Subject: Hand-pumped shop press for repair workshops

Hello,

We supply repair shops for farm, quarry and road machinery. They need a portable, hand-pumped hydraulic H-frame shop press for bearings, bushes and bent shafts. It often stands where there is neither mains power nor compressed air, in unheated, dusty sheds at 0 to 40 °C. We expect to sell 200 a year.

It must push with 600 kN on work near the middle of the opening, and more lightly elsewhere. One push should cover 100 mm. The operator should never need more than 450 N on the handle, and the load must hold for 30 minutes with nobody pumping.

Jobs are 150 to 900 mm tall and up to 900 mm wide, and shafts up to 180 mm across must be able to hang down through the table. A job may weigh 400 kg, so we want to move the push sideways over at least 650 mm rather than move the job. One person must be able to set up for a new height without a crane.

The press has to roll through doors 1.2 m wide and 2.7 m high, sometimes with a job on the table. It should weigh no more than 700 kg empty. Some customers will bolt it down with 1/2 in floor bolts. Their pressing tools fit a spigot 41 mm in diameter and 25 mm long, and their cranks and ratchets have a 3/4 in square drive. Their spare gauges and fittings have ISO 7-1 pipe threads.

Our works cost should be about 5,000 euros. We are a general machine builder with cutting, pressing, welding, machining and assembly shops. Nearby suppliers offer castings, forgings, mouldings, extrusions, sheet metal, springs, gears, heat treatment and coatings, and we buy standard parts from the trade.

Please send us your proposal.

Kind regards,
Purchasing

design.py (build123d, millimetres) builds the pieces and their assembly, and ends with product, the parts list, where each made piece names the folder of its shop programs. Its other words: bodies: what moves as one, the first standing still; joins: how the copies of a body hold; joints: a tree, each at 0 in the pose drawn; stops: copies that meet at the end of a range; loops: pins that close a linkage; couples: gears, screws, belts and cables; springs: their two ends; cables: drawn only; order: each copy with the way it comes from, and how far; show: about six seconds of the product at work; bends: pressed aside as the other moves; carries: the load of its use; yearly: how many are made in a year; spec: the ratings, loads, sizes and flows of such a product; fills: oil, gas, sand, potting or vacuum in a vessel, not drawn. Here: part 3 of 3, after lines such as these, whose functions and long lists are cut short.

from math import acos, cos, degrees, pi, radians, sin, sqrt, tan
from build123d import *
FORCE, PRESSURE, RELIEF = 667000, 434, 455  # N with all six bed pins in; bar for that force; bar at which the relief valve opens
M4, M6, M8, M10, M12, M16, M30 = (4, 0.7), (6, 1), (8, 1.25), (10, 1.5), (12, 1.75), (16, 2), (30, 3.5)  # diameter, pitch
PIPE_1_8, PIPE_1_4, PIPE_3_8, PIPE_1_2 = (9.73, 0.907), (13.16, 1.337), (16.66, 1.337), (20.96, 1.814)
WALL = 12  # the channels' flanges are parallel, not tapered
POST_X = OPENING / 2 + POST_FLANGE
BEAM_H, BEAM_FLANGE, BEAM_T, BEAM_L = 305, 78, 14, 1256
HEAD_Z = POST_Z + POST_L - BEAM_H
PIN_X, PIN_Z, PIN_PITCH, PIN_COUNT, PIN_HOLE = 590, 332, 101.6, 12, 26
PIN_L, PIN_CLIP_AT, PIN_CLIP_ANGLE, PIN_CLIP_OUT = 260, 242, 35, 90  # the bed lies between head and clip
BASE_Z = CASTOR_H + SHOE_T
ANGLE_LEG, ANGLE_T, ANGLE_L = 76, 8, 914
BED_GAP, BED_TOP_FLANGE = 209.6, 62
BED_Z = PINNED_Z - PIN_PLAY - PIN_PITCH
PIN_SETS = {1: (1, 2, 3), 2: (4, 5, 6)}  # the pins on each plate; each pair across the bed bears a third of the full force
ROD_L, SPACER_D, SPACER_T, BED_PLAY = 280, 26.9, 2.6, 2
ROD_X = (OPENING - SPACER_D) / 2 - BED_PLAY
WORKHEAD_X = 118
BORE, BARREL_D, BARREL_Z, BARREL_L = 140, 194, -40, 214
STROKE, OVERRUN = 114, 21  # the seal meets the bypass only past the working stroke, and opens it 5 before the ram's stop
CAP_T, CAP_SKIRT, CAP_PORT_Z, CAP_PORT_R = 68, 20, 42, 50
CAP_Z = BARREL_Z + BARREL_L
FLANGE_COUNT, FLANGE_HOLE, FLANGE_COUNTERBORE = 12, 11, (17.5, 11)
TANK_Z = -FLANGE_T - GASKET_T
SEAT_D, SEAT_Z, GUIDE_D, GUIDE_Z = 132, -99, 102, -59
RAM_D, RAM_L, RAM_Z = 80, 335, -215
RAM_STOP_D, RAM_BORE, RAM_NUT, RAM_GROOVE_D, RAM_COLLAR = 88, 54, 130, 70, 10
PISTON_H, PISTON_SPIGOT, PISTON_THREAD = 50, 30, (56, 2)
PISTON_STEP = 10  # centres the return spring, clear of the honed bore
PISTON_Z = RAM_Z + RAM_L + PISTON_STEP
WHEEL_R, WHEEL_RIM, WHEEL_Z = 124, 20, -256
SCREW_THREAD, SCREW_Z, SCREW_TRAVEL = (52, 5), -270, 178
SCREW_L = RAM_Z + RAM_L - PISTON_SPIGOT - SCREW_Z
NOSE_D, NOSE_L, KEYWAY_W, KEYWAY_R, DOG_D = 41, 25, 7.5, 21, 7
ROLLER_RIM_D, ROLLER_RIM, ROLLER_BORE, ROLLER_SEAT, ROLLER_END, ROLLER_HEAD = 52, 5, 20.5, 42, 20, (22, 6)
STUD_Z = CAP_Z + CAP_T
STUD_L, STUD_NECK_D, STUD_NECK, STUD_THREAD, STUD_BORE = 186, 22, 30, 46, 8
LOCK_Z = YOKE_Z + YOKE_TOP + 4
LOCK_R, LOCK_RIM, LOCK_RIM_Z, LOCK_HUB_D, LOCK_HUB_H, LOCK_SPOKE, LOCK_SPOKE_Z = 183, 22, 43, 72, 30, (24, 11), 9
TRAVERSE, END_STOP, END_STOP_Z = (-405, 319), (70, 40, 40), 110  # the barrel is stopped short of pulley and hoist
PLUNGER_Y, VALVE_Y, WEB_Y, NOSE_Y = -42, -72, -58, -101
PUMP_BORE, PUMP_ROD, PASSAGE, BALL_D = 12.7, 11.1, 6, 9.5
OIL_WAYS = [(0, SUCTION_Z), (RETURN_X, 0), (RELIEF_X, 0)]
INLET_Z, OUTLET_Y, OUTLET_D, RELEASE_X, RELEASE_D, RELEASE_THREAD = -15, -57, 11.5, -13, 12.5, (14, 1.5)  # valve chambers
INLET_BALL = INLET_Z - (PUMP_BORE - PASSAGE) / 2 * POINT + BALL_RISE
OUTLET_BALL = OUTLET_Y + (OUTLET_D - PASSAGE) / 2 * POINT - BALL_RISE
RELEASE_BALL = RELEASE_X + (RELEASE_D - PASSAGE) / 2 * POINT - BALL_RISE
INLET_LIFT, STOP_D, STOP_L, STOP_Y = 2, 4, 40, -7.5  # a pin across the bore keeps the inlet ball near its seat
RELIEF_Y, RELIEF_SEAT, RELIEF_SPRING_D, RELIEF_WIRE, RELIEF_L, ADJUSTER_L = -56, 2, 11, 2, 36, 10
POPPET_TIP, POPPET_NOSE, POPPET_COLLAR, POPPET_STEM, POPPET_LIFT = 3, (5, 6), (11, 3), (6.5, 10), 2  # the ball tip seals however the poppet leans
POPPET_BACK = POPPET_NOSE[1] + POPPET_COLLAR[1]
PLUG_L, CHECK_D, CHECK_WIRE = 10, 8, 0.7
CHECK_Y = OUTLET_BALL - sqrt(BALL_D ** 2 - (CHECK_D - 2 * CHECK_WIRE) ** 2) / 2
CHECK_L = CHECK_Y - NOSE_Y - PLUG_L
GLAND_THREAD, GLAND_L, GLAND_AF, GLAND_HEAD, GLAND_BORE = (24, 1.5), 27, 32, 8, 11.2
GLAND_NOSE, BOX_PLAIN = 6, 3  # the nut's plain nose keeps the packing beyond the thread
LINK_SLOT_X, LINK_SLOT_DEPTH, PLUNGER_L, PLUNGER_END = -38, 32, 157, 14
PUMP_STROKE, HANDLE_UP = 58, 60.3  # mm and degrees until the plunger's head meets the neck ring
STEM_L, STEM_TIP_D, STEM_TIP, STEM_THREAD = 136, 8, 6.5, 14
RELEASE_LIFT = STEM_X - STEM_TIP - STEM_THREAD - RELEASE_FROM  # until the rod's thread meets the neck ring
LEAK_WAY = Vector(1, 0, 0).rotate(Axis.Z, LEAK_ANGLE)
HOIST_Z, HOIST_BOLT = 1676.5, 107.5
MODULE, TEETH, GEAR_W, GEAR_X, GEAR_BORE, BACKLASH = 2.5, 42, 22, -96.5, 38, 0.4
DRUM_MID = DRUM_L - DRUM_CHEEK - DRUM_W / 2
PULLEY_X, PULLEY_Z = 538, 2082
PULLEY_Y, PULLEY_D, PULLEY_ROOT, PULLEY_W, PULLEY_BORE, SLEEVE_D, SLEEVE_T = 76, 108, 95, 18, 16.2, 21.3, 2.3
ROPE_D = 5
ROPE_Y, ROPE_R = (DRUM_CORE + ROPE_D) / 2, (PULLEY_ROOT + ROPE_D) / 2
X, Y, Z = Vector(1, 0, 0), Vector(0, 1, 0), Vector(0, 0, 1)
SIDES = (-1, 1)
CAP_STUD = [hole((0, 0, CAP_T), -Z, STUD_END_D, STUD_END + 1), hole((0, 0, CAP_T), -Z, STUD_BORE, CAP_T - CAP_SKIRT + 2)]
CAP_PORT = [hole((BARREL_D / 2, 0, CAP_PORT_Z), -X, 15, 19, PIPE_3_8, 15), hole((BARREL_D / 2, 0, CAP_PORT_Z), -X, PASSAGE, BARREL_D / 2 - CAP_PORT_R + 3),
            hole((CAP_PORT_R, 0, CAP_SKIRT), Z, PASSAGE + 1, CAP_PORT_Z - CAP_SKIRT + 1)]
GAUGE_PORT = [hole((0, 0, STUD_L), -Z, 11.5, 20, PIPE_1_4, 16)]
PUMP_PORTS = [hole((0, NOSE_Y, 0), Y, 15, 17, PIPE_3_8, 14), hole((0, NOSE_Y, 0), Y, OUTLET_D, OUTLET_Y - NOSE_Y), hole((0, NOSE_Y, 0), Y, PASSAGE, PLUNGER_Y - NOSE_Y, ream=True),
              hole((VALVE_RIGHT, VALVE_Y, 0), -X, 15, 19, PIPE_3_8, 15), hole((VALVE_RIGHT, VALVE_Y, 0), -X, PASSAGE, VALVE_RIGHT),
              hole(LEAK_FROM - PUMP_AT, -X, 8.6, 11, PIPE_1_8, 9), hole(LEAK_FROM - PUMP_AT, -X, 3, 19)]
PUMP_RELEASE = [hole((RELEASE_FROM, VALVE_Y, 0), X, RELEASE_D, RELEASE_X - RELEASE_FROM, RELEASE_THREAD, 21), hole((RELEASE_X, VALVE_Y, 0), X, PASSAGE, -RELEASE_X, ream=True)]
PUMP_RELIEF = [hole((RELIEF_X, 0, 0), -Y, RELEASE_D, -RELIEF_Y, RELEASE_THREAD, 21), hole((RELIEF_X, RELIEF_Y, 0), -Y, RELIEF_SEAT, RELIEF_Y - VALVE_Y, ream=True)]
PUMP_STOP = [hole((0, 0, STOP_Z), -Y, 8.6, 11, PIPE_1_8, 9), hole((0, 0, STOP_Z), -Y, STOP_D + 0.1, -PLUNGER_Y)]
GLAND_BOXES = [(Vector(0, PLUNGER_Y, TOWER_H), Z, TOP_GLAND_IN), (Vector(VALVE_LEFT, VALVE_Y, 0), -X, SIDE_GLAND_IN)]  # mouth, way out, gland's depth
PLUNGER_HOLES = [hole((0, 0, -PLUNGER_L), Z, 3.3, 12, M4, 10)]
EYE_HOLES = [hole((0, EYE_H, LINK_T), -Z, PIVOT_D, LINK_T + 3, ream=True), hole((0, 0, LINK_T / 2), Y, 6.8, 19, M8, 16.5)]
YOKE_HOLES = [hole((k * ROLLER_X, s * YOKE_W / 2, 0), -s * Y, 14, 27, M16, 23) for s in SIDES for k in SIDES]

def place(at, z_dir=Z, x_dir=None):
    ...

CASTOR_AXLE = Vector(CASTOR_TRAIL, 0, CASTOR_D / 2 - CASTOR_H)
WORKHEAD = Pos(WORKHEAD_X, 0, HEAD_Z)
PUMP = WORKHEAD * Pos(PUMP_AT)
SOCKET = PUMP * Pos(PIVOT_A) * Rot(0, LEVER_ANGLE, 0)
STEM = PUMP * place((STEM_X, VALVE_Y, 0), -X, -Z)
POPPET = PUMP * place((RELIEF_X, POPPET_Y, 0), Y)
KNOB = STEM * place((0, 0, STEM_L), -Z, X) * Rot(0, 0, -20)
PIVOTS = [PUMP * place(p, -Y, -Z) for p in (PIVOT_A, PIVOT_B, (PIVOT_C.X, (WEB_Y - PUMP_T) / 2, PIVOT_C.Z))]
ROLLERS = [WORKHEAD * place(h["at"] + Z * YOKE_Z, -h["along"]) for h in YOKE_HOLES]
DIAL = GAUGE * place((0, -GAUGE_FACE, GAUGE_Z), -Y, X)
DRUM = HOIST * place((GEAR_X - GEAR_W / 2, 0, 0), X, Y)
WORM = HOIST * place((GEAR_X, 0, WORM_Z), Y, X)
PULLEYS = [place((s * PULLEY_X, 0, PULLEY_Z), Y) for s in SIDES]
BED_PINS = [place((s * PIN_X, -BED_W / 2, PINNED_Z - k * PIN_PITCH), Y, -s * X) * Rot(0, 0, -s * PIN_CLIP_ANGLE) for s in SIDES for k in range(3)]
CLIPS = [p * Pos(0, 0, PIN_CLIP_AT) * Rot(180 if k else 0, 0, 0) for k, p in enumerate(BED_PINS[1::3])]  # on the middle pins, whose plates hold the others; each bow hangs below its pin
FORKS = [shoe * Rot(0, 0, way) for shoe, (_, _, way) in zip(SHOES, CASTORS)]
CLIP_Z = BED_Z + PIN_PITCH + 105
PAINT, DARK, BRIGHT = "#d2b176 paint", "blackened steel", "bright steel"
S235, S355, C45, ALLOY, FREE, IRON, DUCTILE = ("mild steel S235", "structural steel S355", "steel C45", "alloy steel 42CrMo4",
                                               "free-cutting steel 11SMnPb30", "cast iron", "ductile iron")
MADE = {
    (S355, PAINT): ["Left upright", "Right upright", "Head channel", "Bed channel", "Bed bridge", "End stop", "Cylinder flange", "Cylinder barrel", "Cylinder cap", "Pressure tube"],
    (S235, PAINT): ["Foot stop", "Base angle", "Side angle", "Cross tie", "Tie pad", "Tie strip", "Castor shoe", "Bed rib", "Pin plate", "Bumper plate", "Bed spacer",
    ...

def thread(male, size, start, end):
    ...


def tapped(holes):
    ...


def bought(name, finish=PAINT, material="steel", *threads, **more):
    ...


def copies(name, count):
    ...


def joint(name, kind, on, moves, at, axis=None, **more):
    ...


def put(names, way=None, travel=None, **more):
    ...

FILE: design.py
# Piston, plunger eye, cup screw and roller bolts are also set in thread locker, which no join names
THREADS = {
    "Cylinder cap": tapped(CAP_STUD + CAP_PORT),
    "Piston": [thread(True, PISTON_THREAD, -PISTON_STEP - PISTON_SPIGOT, -PISTON_STEP - 5)],
    "Ram": [thread(False, SCREW_THREAD, 0, RAM_NUT), thread(False, PISTON_THREAD, RAM_L - PISTON_SPIGOT - 5, RAM_L)],
    "Ram screw": [thread(True, SCREW_THREAD, NOSE_L, SCREW_L - NOSE_L)],
    "Roller bolt": [thread(True, M16, -ROLLER_END, -4)],
    "Yoke": tapped(YOKE_HOLES),
    "Lock stud": [thread(True, M30, STUD_L - STUD_NECK - STUD_THREAD, STUD_L - STUD_NECK), *tapped(GAUGE_PORT)],
    "Lock handwheel": [thread(False, M30, 0, LOCK_HUB_H)],
    "Pump body": [thread(False, GLAND_THREAD, mouth, mouth - out * (depth - BOX_PLAIN)) for mouth, out, depth in GLAND_BOXES] + tapped(PUMP_PORTS + PUMP_RELEASE + PUMP_RELIEF + PUMP_STOP),
    "Gland nut": [thread(True, GLAND_THREAD, GLAND_NOSE, GLAND_L - 3)],
    "Plunger": [thread(True, M8, 2.5, PLUNGER_END), *tapped(PLUNGER_HOLES)],
    "Plunger eye": tapped(EYE_HOLES),
    "Release rod": [thread(True, RELEASE_THREAD, STEM_TIP, STEM_TIP + STEM_THREAD)],
}
CASTOR, GAUGE_NAME = "weld-on swivel castor 152 x 50, spoked ductile iron wheel, 650 kg", "pressure gauge 3 1/2 in, 0 to 700 bar, R1/4 below"
BEARING = "drawn cup needle bearing HK2030, 20 x 26 x 30"
BOUGHT = {
    "Base bolt": bought("ISO4017 M12x35"), "Base nut": bought("ISO4032 M12"),
    "Tie rod": bought("ROD M20x280"), "Tie nut": bought("ISO4032 M20"),
    "Clamp bolt": bought("ISO4017 M8x45"), "Clamp nut": bought("ISO4032 M8"),
    "Pump bolt": bought("ISO4017 M12x35"), "Long pump bolt": bought("ISO4017 M12x75"),
    "Flange screw": bought("ISO4762 M10x35", DARK), "Hoist bolt": bought("ISO4017 M10x30"),
    "Cup screw": bought("ISO4762 M4x10", DARK), "Cup washer": bought("ISO7089 M4", BRIGHT),
    "Knob screw": bought("ISO4026 M6x12", DARK), "Rope screw": bought("ISO4026 M8x25", DARK), "Thrust washer": bought("ISO7089 M30", BRIGHT),
    "Valve ball": bought("BALL 9.5", BRIGHT), "Pivot clip": bought("DIN6799 8", PAINT, "spring steel"), "Pulley nut": bought("ISO7040 M16"),
    "Pulley bolt": bought("hexagon bolt with plain shank, ISO 4014, M16 x 260", PAINT, "steel", thread(True, M16, -260, -203)),
    "Bearing cup": bought(BEARING, BRIGHT), "Bearing needles": bought(BEARING, BRIGHT),
    "Stop washer": bought("plain washer ISO 7089, 23 x 39 x 3"), "Stud circlip": bought("shaft circlip DIN 471 22 x 1.2, groove 21 x 1.3", DARK, "spring steel"),
    "Pin circlip": bought("shaft circlip DIN 471 22 x 1.2, groove 21 x 1.3", DARK, "spring steel"),
    "Ram circlip": bought("shaft circlip DIN 471 80 x 2.5, groove 76.5 x 2.65", DARK, "spring steel"),
    "Dog screw": bought("dog-point set screw, ISO 4028, M10 x 20, with locking patch", DARK, "steel", thread(True, M10, 5, 20)),
    "Handle screw": bought("square-head set screw with dog point, DIN 479, M10 x 25", DARK, "steel", thread(True, M10, -20, 0)),
    "Relief screw": bought("hollow lock screw M14 x 1.5 x 10, with locking patch", DARK, "steel", thread(True, RELEASE_THREAD, 0, ADJUSTER_L)),
    "Ball stop": bought("ISO2338 4x40", BRIGHT),
    "Safety clip": bought("R-clip 4 mm, for a 1 in pin, zinc-plated", "zinc steel", "spring steel", flexible=True),
    "Worm pin": bought("slotted spring pin ISO 8752 5 x 22", DARK, "spring steel"),
    "Socket pin": bought("slotted spring pin ISO 8752 5 x 28", DARK, "spring steel"),
    "Gear key": bought("parallel key DIN6885 A 10 x 8 x 18", BRIGHT, C45),
    "Rope clip": bought("wire rope clip DIN 741, 5 mm", "#7d6c4c paint"),
    "Flush plug": bought("socket pipe plug R1/8, 700 bar", DARK, "steel", thread(True, PIPE_1_8, -7, 0)),
    "Valve plug": bought("square-head pipe plug R3/8, 700 bar", PAINT, "steel", thread(True, PIPE_3_8, -PLUG_L, 0)),
    "Breather plug": bought("breather plug R1/2", PAINT, "steel", thread(True, PIPE_1_2, -10, 0)),
    "Filler elbow": bought("street elbow R1/2", PAINT, "steel", thread(True, PIPE_1_2, Y * -42, Y * -24), thread(False, PIPE_1_2, 14, 28)),
    "Pressure fitting": bought("tube fitting with nut and sleeve, 12 mm to R3/8, 630 bar", PAINT, "steel", thread(True, PIPE_3_8, -11, 2)),
    "Drain fitting": bought("compression fitting, 1/4 in tube to R1/8", "brass", "brass", thread(True, PIPE_1_8, -7.5, 0)),
    "Drain tube": bought("nylon tube 1/4 in", PAINT, "PA6", flexible=True),
    "Piston seal": bought("hydraulic piston seal 120 x 140 x 12, polyurethane u-cup, 700 bar", "blue", "rubber PU"),
    "Wear ring": bought("split piston wear ring 137 x 140 x 15, fabric phenolic", "brown plastic", "phenolic laminate", flexible=True),
    "Rod seal": bought("hydraulic rod seal 80 x 95 x 10, nbr u-cup", "black rubber", "rubber NBR"),
    "Wiper": bought("rod wiper 80 x 90 x 5, nbr", "black rubber", "rubber NBR"),
    "Plunger cup": bought("pump cup seal 1/2 in, leather", "brown leather", "leather"),
    "Packing": bought("chevron packing set 7/16 x 7/8 x 3/8 in", "black rubber", "rubber NBR"),
    "Gauge case": bought(GAUGE_NAME, "black paint", "steel", thread(True, PIPE_1_4, -12, 0), grams=450),
    "Gauge dial": bought(GAUGE_NAME, "#d9c9b4 paint", "aluminium"), "Gauge pointer": bought(GAUGE_NAME, "black paint", "aluminium"),
    "Castor plate": bought(CASTOR, "#46423e paint"), "Castor fork": bought(CASTOR, "#46423e paint"), "Castor wheel": bought(CASTOR, "#4a423c paint", DUCTILE),
}

# Travels
LEFT_END, RIGHT_END = (x - WORKHEAD_X for x in TRAVERSE)
BED_DOWN, BED_UP = BASE_Z + ANGLE_LEG + BEAM_H / 2 - BED_Z, 5 * PIN_PITCH + 40  # from the base to just under the drum, past the last holes
LIFT = radians(ROPE_Y)  # mm of rope a degree of the drum
RELEASE_TURN = RELEASE_LIFT / RELEASE_THREAD[1] * 360
LOCK_TURN = (STUD_Z + STUD_L - STUD_NECK - LOCK_Z - LOCK_HUB_H) / M30[1] * 360
SCREW_TURN = SCREW_TRAVEL / SCREW_THREAD[1] * 360


def rope_eye(s):
    """A rope leg comes down through its clip, round the upper spacer and up through the clip again."""
    r = (SPACER_D + ROPE_D) / 2
    return [["bed", (s * (ROD_X + x), -s * ROPE_Y, z), way] for x, z, way in (
        (ROPE_D / 2, CLIP_Z, -Z), (r, BED_Z + PIN_PITCH, -Z), (0, BED_Z + PIN_PITCH - r, -s * X), (-r, BED_Z + PIN_PITCH, Z),
        (-ROPE_D / 2, CLIP_Z, Z), (-45, CLIP_Z + 90, (-1, 0, 0.4)) if s > 0 else (-4, CLIP_Z + 40, Z))]


def rope_turns(s):
    """Turns on the drum, from the middle outward; both legs wind in together, from 1.3 turns each to 4.1, in one layer."""
    middle = POST_X - WALL + GEAR_X - GEAR_W / 2 + DRUM_MID
    return [["frame" if k > 2 else "drum", (middle - s * (k - 1) * ROPE_D / 4, -s * ROPE_Y * cos(k * pi / 2), HOIST_Z - s * ROPE_Y * sin(k * pi / 2)),
             (0, s * sin(k * pi / 2), -s * cos(k * pi / 2))] for k in range(2, 13)]


OVER_PULLEYS = [["frame", (x, PULLEY_Y, PULLEY_Z + z), way] for x, z, way in
                ((PULLEY_X + ROPE_R, 0, Z), (PULLEY_X, ROPE_R, -X), (-PULLEY_X, ROPE_R, -X), (-PULLEY_X - ROPE_R, 0, -Z))]
IN_SUCTION, IN_RETURN, IN_RELIEF = (PUMP.position + (x, -3, z) for x, z in OIL_WAYS)
IN_PUMP = PUMP.position + (0, PLUNGER_Y, 3)
IN_CYLINDER = WORKHEAD.position + (CAP_PORT_R, 0, CAP_Z + CAP_SKIRT + 5)
PIN_OUT = -PIN_L - BEAM_FLANGE
PINS_OUT = {"clip 1": PIN_CLIP_OUT, "clip 2": PIN_CLIP_OUT, "pins 1": PIN_OUT, "pins 2": PIN_OUT}

product = {
    "name": "Portable H-frame hydraulic shop press",
    "yearly": 200,
    "pieces": {**{name: {"folder": name.lower().replace(" ", "_"), "material": material, "finish": finish, **({"threads": THREADS[name]} if name in THREADS else {})}
                  for (material, finish), names in MADE.items() for name in names}, **BOUGHT},
    "bodies": {  # drum axle, pivot pins and their clips are captive but free to turn
        "frame": ["Left upright-1"],
        "bed": [*copies("Bed channel", 2), *copies("Bed rib", 8), "Bed bridge-1", *copies("Bed spacer", 4),
                *copies("Tie rod", 4), *copies("Tie nut", 8), *copies("Rope clip", 2)],
        "workhead": ["Cylinder flange-1", "Cylinder barrel-1", "Cylinder cap-1", *copies("Flush plug", 3), "Reservoir gasket-1", "Reservoir-1", *copies("Flange screw", FLANGE_COUNT),
                     "Filler elbow-1", "Breather plug-1", "Rod seal-1", "Wiper-1", "Return spring-1", "Lock stud-1", "Stop washer-1", "Stud circlip-1",
                     "Yoke-1", *copies("Roller bolt", 4), "Thrust washer-1",
                     "Gauge case-1", "Gauge dial-1", "Pump body-1", "Pump gasket-1", *copies("Pump bolt", 3), "Long pump bolt-1", "Check spring-1", "Valve plug-1",
                     "Ball stop-1", "Relief spring-1", "Relief screw-1",
                     *copies("Neck ring", 2), *copies("Packing", 2), *copies("Gland nut", 2), "Pivot pin-3", "Pivot clip-5", "Pivot clip-6",
                     "Pressure tube-1", *copies("Pressure fitting", 2), "Drain tube-1", *copies("Drain fitting", 2)],
        "ram": ["Ram-1", "Piston-1", "Piston seal-1", "Wear ring-1", "Bumper-1", "Bumper plate-1", "Ram circlip-1", *copies("Clamp half", 2), *copies("Clamp bolt", 2), *copies("Clamp nut", 2)],
        "screw wheel": ["Screw handwheel-1", "Dog screw-1"], "screw": ["Ram screw-1"],
        "lock wheel": ["Lock handwheel-1"], "pointer": ["Gauge pointer-1"],
        "plunger": ["Plunger-1", "Plunger eye-1", "Plunger cup-1", "Cup washer-1", "Cup screw-1"], "link": ["Link-1"],
        "lever": ["Handle socket-1", "Handle-1", "Handle screw-1", *copies("Pivot pin", 2), *copies("Pivot clip", 4)],
        "release rod": ["Release rod-1", "Release knob-1", "Knob screw-1"],
        "inlet ball": ["Valve ball-1"], "outlet ball": ["Valve ball-2"], "release ball": ["Valve ball-3"], "poppet": ["Relief poppet-1"],
        "worm": ["Worm shaft-1", "Worm-1", "Worm pin-1", "Drive socket-1", "Socket pin-1"], "drum": ["Drum-1", "Worm gear-1", "Gear key-1", "Rope screw-1"],
        **{f"roller {k}": [f"Roller-{k}", f"Bearing cup-{k}", f"Bearing needles-{k}"] for k in range(1, 5)},
        **{f"pins {k}": [f"Pin plate-{k}", *[f"{name}-{n}" for name in ("Bed pin", "Pin circlip") for n in trio]] for k, trio in PIN_SETS.items()},
        **{f"{body} {k + 1}": [f"{name}-{k + 1}"] for body, name, count in (("clip", "Safety clip", 2), ("pulley", "Pulley", 2),
                                                                           ("fork", "Castor fork", 4), ("wheel", "Castor wheel", 4)) for k in range(count)},
    },
    "joins": [
        *[[post, head, "weld"] for post in ("Left upright-1", "Right upright-1") for head in copies("Head channel", 2)],  # MIG fillets throughout
        ["Foot stop-1", "Left upright-1", "weld"], ["Foot stop-2", "Right upright-1", "weld"],
        *[[tie, angle, "weld"] for tie in copies("Cross tie", 2) for angle in copies("Base angle", 2)],
        *[[f"Tie pad-{k + 1}", f"Cross tie-{k // 2 + 1}", "weld"] for k in range(4)], ["Tie strip-1", "Cross tie-2", "weld"],
        *[[f"Castor shoe-{k + 1}", other, "weld"] for k in range(4) for other in (f"Base angle-{k % 2 + 1}", f"Castor plate-{k + 1}")],
        ["Side angle-1", "Base angle-2", "weld"],
        *[[f"Bed rib-{k + 1}", f"Bed channel-{k // 4 + 1}", "weld"] for k in range(8)], *[["Bed bridge-1", c, "weld"] for c in copies("Bed channel", 2)],
        *[[stop, "Head channel-2", "weld"] for stop in copies("End stop", 2)],
        ["Cylinder barrel-1", "Cylinder flange-1", "weld"], ["Cylinder cap-1", "Cylinder barrel-1", "weld"], ["Lock stud-1", "Cylinder cap-1", "weld"],
        *[[f"Bearing cup-{k}", f"Roller-{k}", "press"] for k in range(1, 5)], ["Stud circlip-1", "Lock stud-1", "snap"], ["Ram circlip-1", "Ram-1", "snap"],
        *[[f"Pin circlip-{k}", f"Bed pin-{k}", "snap"] for k in range(1, 7)],
        *[[f"Pin plate-{k}", f"Bed pin-{trio[0]}", "press"] for k, trio in PIN_SETS.items()], ["Worm gear-1", "Drum-1", "press"],
        ["Worm pin-1", "Worm shaft-1", "press"], ["Socket pin-1", "Worm shaft-1", "press"],
        *[[f"{line} fitting-{k}", f"{line} tube-1", "crimp"] for line in ("Pressure", "Drain") for k in (1, 2)],  # only the sleeve is swaged on, the nut can be undone
    ],
    "joints": [
        joint("traverse", "slide", "frame", "workhead", WORKHEAD, X, range=[LEFT_END, RIGHT_END], after={"lock": 360}, holds_by=["Cylinder flange-1", "Head channel-1"]),
        # Slackened, the wheel stays on its washer and the cylinder sinks from the head
        joint("lock", "screw", "workhead", "lock wheel", WORKHEAD * Pos(0, 0, LOCK_Z), pitch=M30[1], range=[0, LOCK_TURN]),
        *[joint(f"roller {k + 1}", "hinge", "workhead", f"roller {k + 1}", p, Y) for k, p in enumerate(ROLLERS)],
        joint("stroke", "slide", "workhead", "ram", WORKHEAD, -Z, range=[0, STROKE + OVERRUN]),  # only the friction of seals and spring keeps the ram from turning
        joint("approach", "hinge", "ram", "screw wheel", WORKHEAD * Pos(0, 0, WHEEL_Z), -Z, range=[0, SCREW_TURN]),
        joint("screw", "slide", "screw wheel", "screw", WORKHEAD * Pos(0, 0, WHEEL_Z), -Z, range=[0, SCREW_TRAVEL]),
        joint("link", "hinge", "workhead", "link", PIVOTS[2]),
        joint("plunger", "slide", "workhead", "plunger", PIVOTS[1], Z),
        joint("handle", "hinge", "plunger", "lever", PIVOTS[1], range=[0, HANDLE_UP], holds_by="hand"),
        joint("release", "screw", "workhead", "release rod", STEM, pitch=RELEASE_THREAD[1], range=[0, RELEASE_TURN]),
        joint("inlet valve", "slide", "workhead", "inlet ball", PUMP * Pos(0, PLUNGER_Y, INLET_BALL), Z, range=[0, INLET_LIFT], holds_by="load"),
        joint("outlet valve", "slide", "workhead", "outlet ball", PUMP * Pos(0, OUTLET_BALL, 0), -Y, range=[0, 2], holds_by="load"),
        joint("relief valve", "slide", "workhead", "poppet", POPPET, range=[0, POPPET_LIFT], holds_by="load"),
        # The oil lifts this ball as soon as the rod backs off, and as far
        joint("release valve", "slide", "workhead", "release ball", PUMP * Pos(RELEASE_BALL, VALVE_Y, 0), -X, range=[0, RELEASE_LIFT], holds_by="load", after={"release": RELEASE_TURN}),
        joint("gauge", "hinge", "workhead", "pointer", DIAL, -DIAL.z_axis.direction, range=[0, 270], holds_by="load"),
        joint("crank", "hinge", "frame", "worm", WORM, -Y, range=[BED_DOWN / LIFT * TEETH, BED_UP / LIFT * TEETH], after=PINS_OUT),
        joint("drum", "hinge", "frame", "drum", DRUM, -X),
        joint("bed", "slide", "frame", "bed", Pos(0, 0, BED_Z), range=[BED_DOWN, BED_UP], after=PINS_OUT, holds_by=["Bed pin-1", "Bed channel-1"]),
        # Each clip rides in its pin, not on the frame
        *[joint(f"pins {k}", "slide", "frame", f"pins {k}", BED_PINS[trio[1] - 1], range=[PIN_OUT, 0], comes_out=True, after={f"clip {k}": PIN_CLIP_OUT})
          for k, trio in PIN_SETS.items()],
        *[joint(f"clip {k}", "slide", "frame", f"clip {k}", p, -p.x_axis.direction, range=[0, PIN_CLIP_OUT], comes_out=True) for k, p in enumerate(CLIPS, 1)],
        *[joint(f"pulley {k + 1}", "hinge", "frame", f"pulley {k + 1}", p * Pos(0, 0, PULLEY_Y)) for k, p in enumerate(PULLEYS)],
        *[joint(f"swivel {k + 1}", "hinge", "frame", f"fork {k + 1}", p) for k, p in enumerate(FORKS)],
        *[joint(f"wheel {k + 1}", "hinge", f"fork {k + 1}", f"wheel {k + 1}", p * place(CASTOR_AXLE, Y)) for k, p in enumerate(FORKS)],
    ],
    "loops": [{"between": ["lever", "link"], "at": PIVOTS[0].position, "axis": Y}],
    "couples": [
        {"follows": "screw", "drive": "approach", "ratio": SCREW_THREAD[1] / 360, "between": ["Ram screw-1", "Ram-1"]},
        {"follows": "drum", "drive": "crank", "ratio": 1 / TEETH, "between": ["Worm gear-1", "Worm-1"]},
        {"follows": "bed", "drive": "drum", "ratio": LIFT, "cable": True},
        *[{"follows": f"roller {k + 1}", "drive": "traverse", "between": [f"Roller-{k + 1}", f"Head channel-{k // 2 + 1}"], "friction": True} for k in range(4)],
    ],
    "stops": [
        {"joint": "traverse", "at": LEFT_END, "between": ["Cylinder barrel-1", "End stop-1"]},
        {"joint": "traverse", "at": RIGHT_END, "between": ["Cylinder barrel-1", "End stop-2"]},
        {"joint": "stroke", "at": 0, "between": ["Bumper-1", "Reservoir-1"]},
        {"joint": "stroke", "at": STROKE + OVERRUN, "between": ["Ram-1", "Reservoir-1"]},
        {"joint": "approach", "at": 0, "between": ["Ram screw-1", "Piston-1"]},
        {"joint": "approach", "at": SCREW_TURN, "between": ["Ram screw-1", "Dog screw-1"]},
        {"joint": "handle", "at": 0, "between": ["Plunger eye-1", "Gland nut-1"]},
        {"joint": "handle", "at": HANDLE_UP, "between": ["Plunger-1", "Neck ring-1"]},
        {"joint": "release", "at": 0, "between": ["Release rod-1", "Valve ball-3"]},
        {"joint": "release", "at": RELEASE_TURN, "between": ["Release rod-1", "Neck ring-2"]},
        {"joint": "inlet valve", "at": INLET_LIFT, "between": ["Valve ball-1", "Ball stop-1"]},
        {"joint": "relief valve", "at": 0, "between": ["Relief poppet-1", "Pump body-1"]},
        {"joint": "lock", "at": 0, "between": ["Lock handwheel-1", "Thrust washer-1"]},
        {"joint": "lock", "at": LOCK_TURN, "between": ["Lock handwheel-1", "Stop washer-1"]},
        *[{"joint": f"pins {k}", "at": 0, "between": [f"Bed pin-{trio[0]}", "Bed channel-1"]} for k, trio in PIN_SETS.items()],
    ],
    "bends": [[f"Safety clip-{k}", f"Bed pin-{trio[1]}"] for k, trio in PIN_SETS.items()],
    "springs": [
        {"copy": "Return spring-1", "from": ["workhead", (WORKHEAD_X, 0, HEAD_Z + TANK_Z + SEAT_Z)], "to": ["ram", (WORKHEAD_X, 0, HEAD_Z + PISTON_Z)]},
        {"copy": "Check spring-1", "from": ["outlet ball", PUMP.position + Y * CHECK_Y], "to": ["workhead", PUMP.position + Y * (CHECK_Y - CHECK_L)]},
        {"copy": "Relief spring-1", "from": ["poppet", POPPET.position + Y * POPPET_BACK], "to": ["workhead", POPPET.position + Y * (POPPET_BACK + RELIEF_L)]},
    ],
    "cables": [
        {"d": ROPE_D, "finish": DARK, "through": rope_turns(1) + rope_eye(1)[:1]},
        {"d": ROPE_D, "finish": DARK, "through": rope_turns(-1) + OVER_PULLEYS + rope_eye(-1)[:1]},
        *[{"d": ROPE_D, "finish": DARK, "through": rope_eye(s)} for s in SIDES],
    ],
    "order": [
        put(["Left upright-1", "Right upright-1"]), put("Head channel-1", -Y, 100), put("Head channel-2", Y, 100), put("Foot stop-1", -X, 30), put("Foot stop-2", X, 30),
        put(copies("End stop", 2), Z, 230),
        {"group": "bed", "steps": [
            put("Bed bridge-1"), put("Bed channel-1", -Y, 50), put("Bed channel-2", Y, 50), put(copies("Bed rib", 4), -Y, 80), put(copies("Bed rib", 8)[4:], Y, 80),
            put(copies("Bed spacer", 4), Z, 320), put(copies("Tie rod", 4), Y, 330), put(copies("Tie nut", 4), -Y, 80), put(copies("Tie nut", 8)[4:], Y, 80)]},
        put("@bed", -Z, 800),
        *[{"group": f"pins {k}", "steps": [put(f"Pin plate-{k}"), put([f"Bed pin-{n}" for n in trio], Y, 30), put([f"Pin circlip-{n}" for n in trio], -Y, 30)]}
          for k, trio in PIN_SETS.items()],
        put("@pins 1", -Y, 300), put("@pins 2", -Y, 300),
        *[put(f"Safety clip-{k}", -p.x_axis.direction, PIN_CLIP_OUT + 40) for k, p in enumerate(CLIPS, 1)],
        {"group": "base", "steps": [
            put("Base angle-1"), put(copies("Cross tie", 2), X, 50), put("Base angle-2", X, 50), put(copies("Castor shoe", 4), -Z, 60), put("Side angle-1", Z, 100),
            put(copies("Tie pad", 4), -Z, 30), put("Tie strip-1", -Y, 30),
            put(copies("Castor plate", 4) + copies("Castor fork", 4) + copies("Castor wheel", 4), -Z, 50)]},
        put("@base", -Z, 100), put(["Base bolt-1", "Base bolt-2"], -X, 50), put(["Base bolt-3", "Base bolt-4"], X, 50),
        put(["Base nut-1", "Base nut-2"], X, 60), put(["Base nut-3", "Base nut-4"], -X, 60),
        {"group": "piston", "steps": [put("Piston-1"), put("Piston seal-1", Z, 40), put("Wear ring-1", -Z, 60), put("Ram-1", -Z, 40)]},
        {"group": "plunger", "steps": [put("Plunger-1"), put("Plunger cup-1", -Z, 20), put("Cup washer-1", -Z, 20), put("Cup screw-1", -Z, 20)]},
        {"group": "pump", "steps": [
            put("Pump body-1"), put("Valve ball-1", Z, 190), put("Ball stop-1", Y, 60), put("Flush plug-3", Y, 20),
            put("Relief poppet-1", Y, 70), put("Relief spring-1", Y, 60), put("Relief screw-1", Y, 30),
            put("@plunger", Z, 160), put("Neck ring-1", Z, 80), put("Packing-1", Z, 80), put("Gland nut-1", Z, 60), put("Plunger eye-1", Z, 30),
            put("Valve ball-2", -Y, 60), put("Check spring-1", -Y, 50), put("Valve plug-1", -Y, 20),
            put("Valve ball-3", -X, 80), put("Release rod-1", -X, 70), put("Neck ring-2", -X, 130), put("Packing-2", -X, 130), put("Gland nut-2", -X, 120), put("Release knob-1", -X, 40),
            put("Knob screw-1", KNOB.x_axis.direction, 50), put("Link-1", Z, 150), put("Handle socket-1", Z, 80), put(copies("Pivot pin", 3), -Y, 60),
            put(copies("Pivot clip", 6), Z, 20)]},
        {"group": "cylinder", "steps": [put("Cylinder barrel-1"), put("Cylinder flange-1", -Z, 60), put("Cylinder cap-1", Z, 30), put("Lock stud-1", Z, 30), put("Flush plug-1", X, 20)]},
        {"group": "workhead", "steps": [  # a bench press squeezes the spring until the ram's circlip is on; that then holds it, so clamp ring and cylinder go on and off unloaded
            put("Reservoir-1"), put("Rod seal-1", -Z, 40), put("Wiper-1", -Z, 20), put("Flush plug-2", -Z, 20), put("Filler elbow-1", Y, 30), put("Breather plug-1", Z, 20),
            put("Return spring-1", Z, 120), put("@piston", Z, 360), put("Bumper-1", -Z, 50), put("Bumper plate-1", -Z, 50), put("Ram circlip-1", -Z, 50),
            put("Ram screw-1", -Z, 310), put("Screw handwheel-1", -Z, 70), put("Dog screw-1", Y, 40), put("Clamp half-1", X, 80), put("Clamp half-2", -X, 80),
            put("Clamp bolt-1", X, 60), put("Clamp bolt-2", -X, 60), put("Clamp nut-1", -X, 20), put("Clamp nut-2", X, 20),
            put("Reservoir gasket-1", Z, 230), put("@cylinder", Z, 240), put(copies("Flange screw", FLANGE_COUNT), Z, 60),
            put("Pump gasket-1", -Y, 20), put("@pump", -Y, 50), put([*copies("Pump bolt", 3), "Long pump bolt-1"], -Y, 100),
            put([*copies("Pressure fitting", 2), "Drain fitting-1"], X, 20), put("Drain fitting-2", LEAK_WAY, 20), put("Pressure tube-1", X, 40), put("Drain tube-1", X, 30)]},
        put("@workhead", -Z, 460),

        *[{"group": f"roller {k}", "steps": [put(f"Roller-{k}"), put([f"Bearing cup-{k}", f"Bearing needles-{k}"], h["along"], 50)]} for k, h in enumerate(YOKE_HOLES, 1)],
        {"group": "yoke", "steps": [put("Yoke-1"), *[put(name, -h["along"], 80) for k, h in enumerate(YOKE_HOLES, 1) for name in (f"@roller {k}", f"Roller bolt-{k}")]]},
        put("@yoke", Z, 150), put("Thrust washer-1", Z, 90), put("Lock handwheel-1", Z, 90), put("Stop washer-1", Z, 40), put("Stud circlip-1", Z, 40),
        put(["Gauge case-1", "Gauge dial-1", "Gauge pointer-1"], Z, 30),
        put("Handle-1", SOCKET.x_axis.direction, 80), put("Handle screw-1", SOCKET.z_axis.direction, 30),
        {"group": "drum", "steps": [put("Drum-1"), put("Rope screw-1", Z, 60), put("Gear key-1", Z, 20), put("Worm gear-1", -X, 30)]},
        {"group": "hoist", "steps": [
            put("Hoist frame-1"), put("Worm-1", -X, 60), put("Worm shaft-1", -Y, 100), put("Worm pin-1", -X, 50),
            put("@drum", path=[Z * -6, Y * -140]), put("Drum axle-1", X, 140), put("Drive socket-1", -Y, 50), put("Socket pin-1", -X, 40)]},
        put("@hoist", -X, 70), put(copies("Hoist bolt", 2), X, 40),
        put(copies("Pulley", 2), Z, 170), put(copies("Front sleeve", 2) + copies("Rear sleeve", 2), Z, 130), put(copies("Pulley bolt", 2), -Y, 270), put(copies("Pulley nut", 2), Y, 30),
        put(copies("Rope clip", 2), Z, 30),
    ],
    "show": [
        {"move": {"lock": 360}, "seconds": 0.4}, {"move": {"traverse": -WORKHEAD_X}, "seconds": 0.8}, {"move": {"lock": 0}, "seconds": 0.4},
        {"move": {"approach": 9000}, "seconds": 1.2},
        {"move": {"handle": 55}, "seconds": 0.5}, {"move": {"handle": 0, "stroke": 35, "gauge": 25}, "seconds": 0.5},
        {"move": {"handle": 55}, "seconds": 0.5}, {"move": {"handle": 0, "stroke": 70, "gauge": 55}, "seconds": 0.5},
        {"move": {"release": 360, "gauge": 0}, "seconds": 0.5}, {"move": {"stroke": 0}, "seconds": 0.8},
    ],
    "fills": [{"in": "Reservoir-1", "of": "mineral oil", "litres": 3.5}],  # covers the suction hole by 10 at full stroke
    "carries": [{"on": copies("Bed channel", 2), "newtons": 5000}],  # the work's weight; the pressing force stays within the frame
    "spec": {
        "size": [1480, 960, 2420], "grams": 600000,
        "mates": [["Drum-1", f"keyed shaft {GEAR_BORE}", DRUM.position + X * GEAR_W, -X], ["Worm gear-1", f"keyed hub {GEAR_BORE}"], ["Lock stud-1", "Rp1/4"], ["Reservoir-1", "Rp1/2"],
                  ["Pump body-1", "Rp3/8"], ["Cylinder cap-1", "Rp3/8"], ["Drive socket-1", "3/4 in square drive"]],
        "work": [{"drive": "stroke", "by": "fluid", "out": "stroke", "travel": STROKE, "newtons": FORCE, "rated": round(PRESSURE / 10 * pi * BORE ** 2 / 4)},
                 {"drive": "handle", "by": "arm", "out": "plunger", "travel": PUMP_STROKE, "newtons": round(PRESSURE / 10 * pi * PUMP_BORE ** 2 / 4)},
                 {"drive": "approach", "by": "hand", "out": "screw", "travel": SCREW_TRAVEL, "newtons": 500},
                 {"drive": "crank", "by": "arm", "out": "bed", "travel": round(BED_UP - BED_DOWN), "newtons": 1355}],  # the empty bed
        "loads": [{"on": "Ram screw-1", "newtons": FORCE, "way": Z, "at": (WORKHEAD_X, 0, HEAD_Z + SCREW_Z)},
                  # The full force is spread over 300 of the bed and rests on all six pins
                  *[{"on": f"Bed channel-{k + 1}", "newtons": FORCE / 2, "way": -Z, "at": (WORKHEAD_X, s * (BED_GAP + BEAM_T) / 2, BED_Z + BEAM_H / 2)} for k, s in enumerate(SIDES)],
                  *[{"in": name, "bar": RELIEF} for name in ("Cylinder barrel-1", "Pump body-1", "Pressure tube-1", "Lock stud-1")]],
        "flows": [{"of": "mineral oil", "bar": PRESSURE, "in": start, "out": end, "open": opened, "shut": dict.fromkeys(opened, 0), "bore": 1.5} for start, end, opened in (
            (IN_SUCTION, IN_PUMP, {"inlet valve": INLET_LIFT}), (IN_PUMP, IN_CYLINDER, {"outlet valve": 2}), (IN_CYLINDER, IN_RELIEF, {"relief valve": POPPET_LIFT}),
            (IN_CYLINDER, IN_RETURN, {"release": RELEASE_TURN, "release valve": RELEASE_LIFT}))],  # the bore is the gap round a ball; suction and return bear no pressure
    },
}
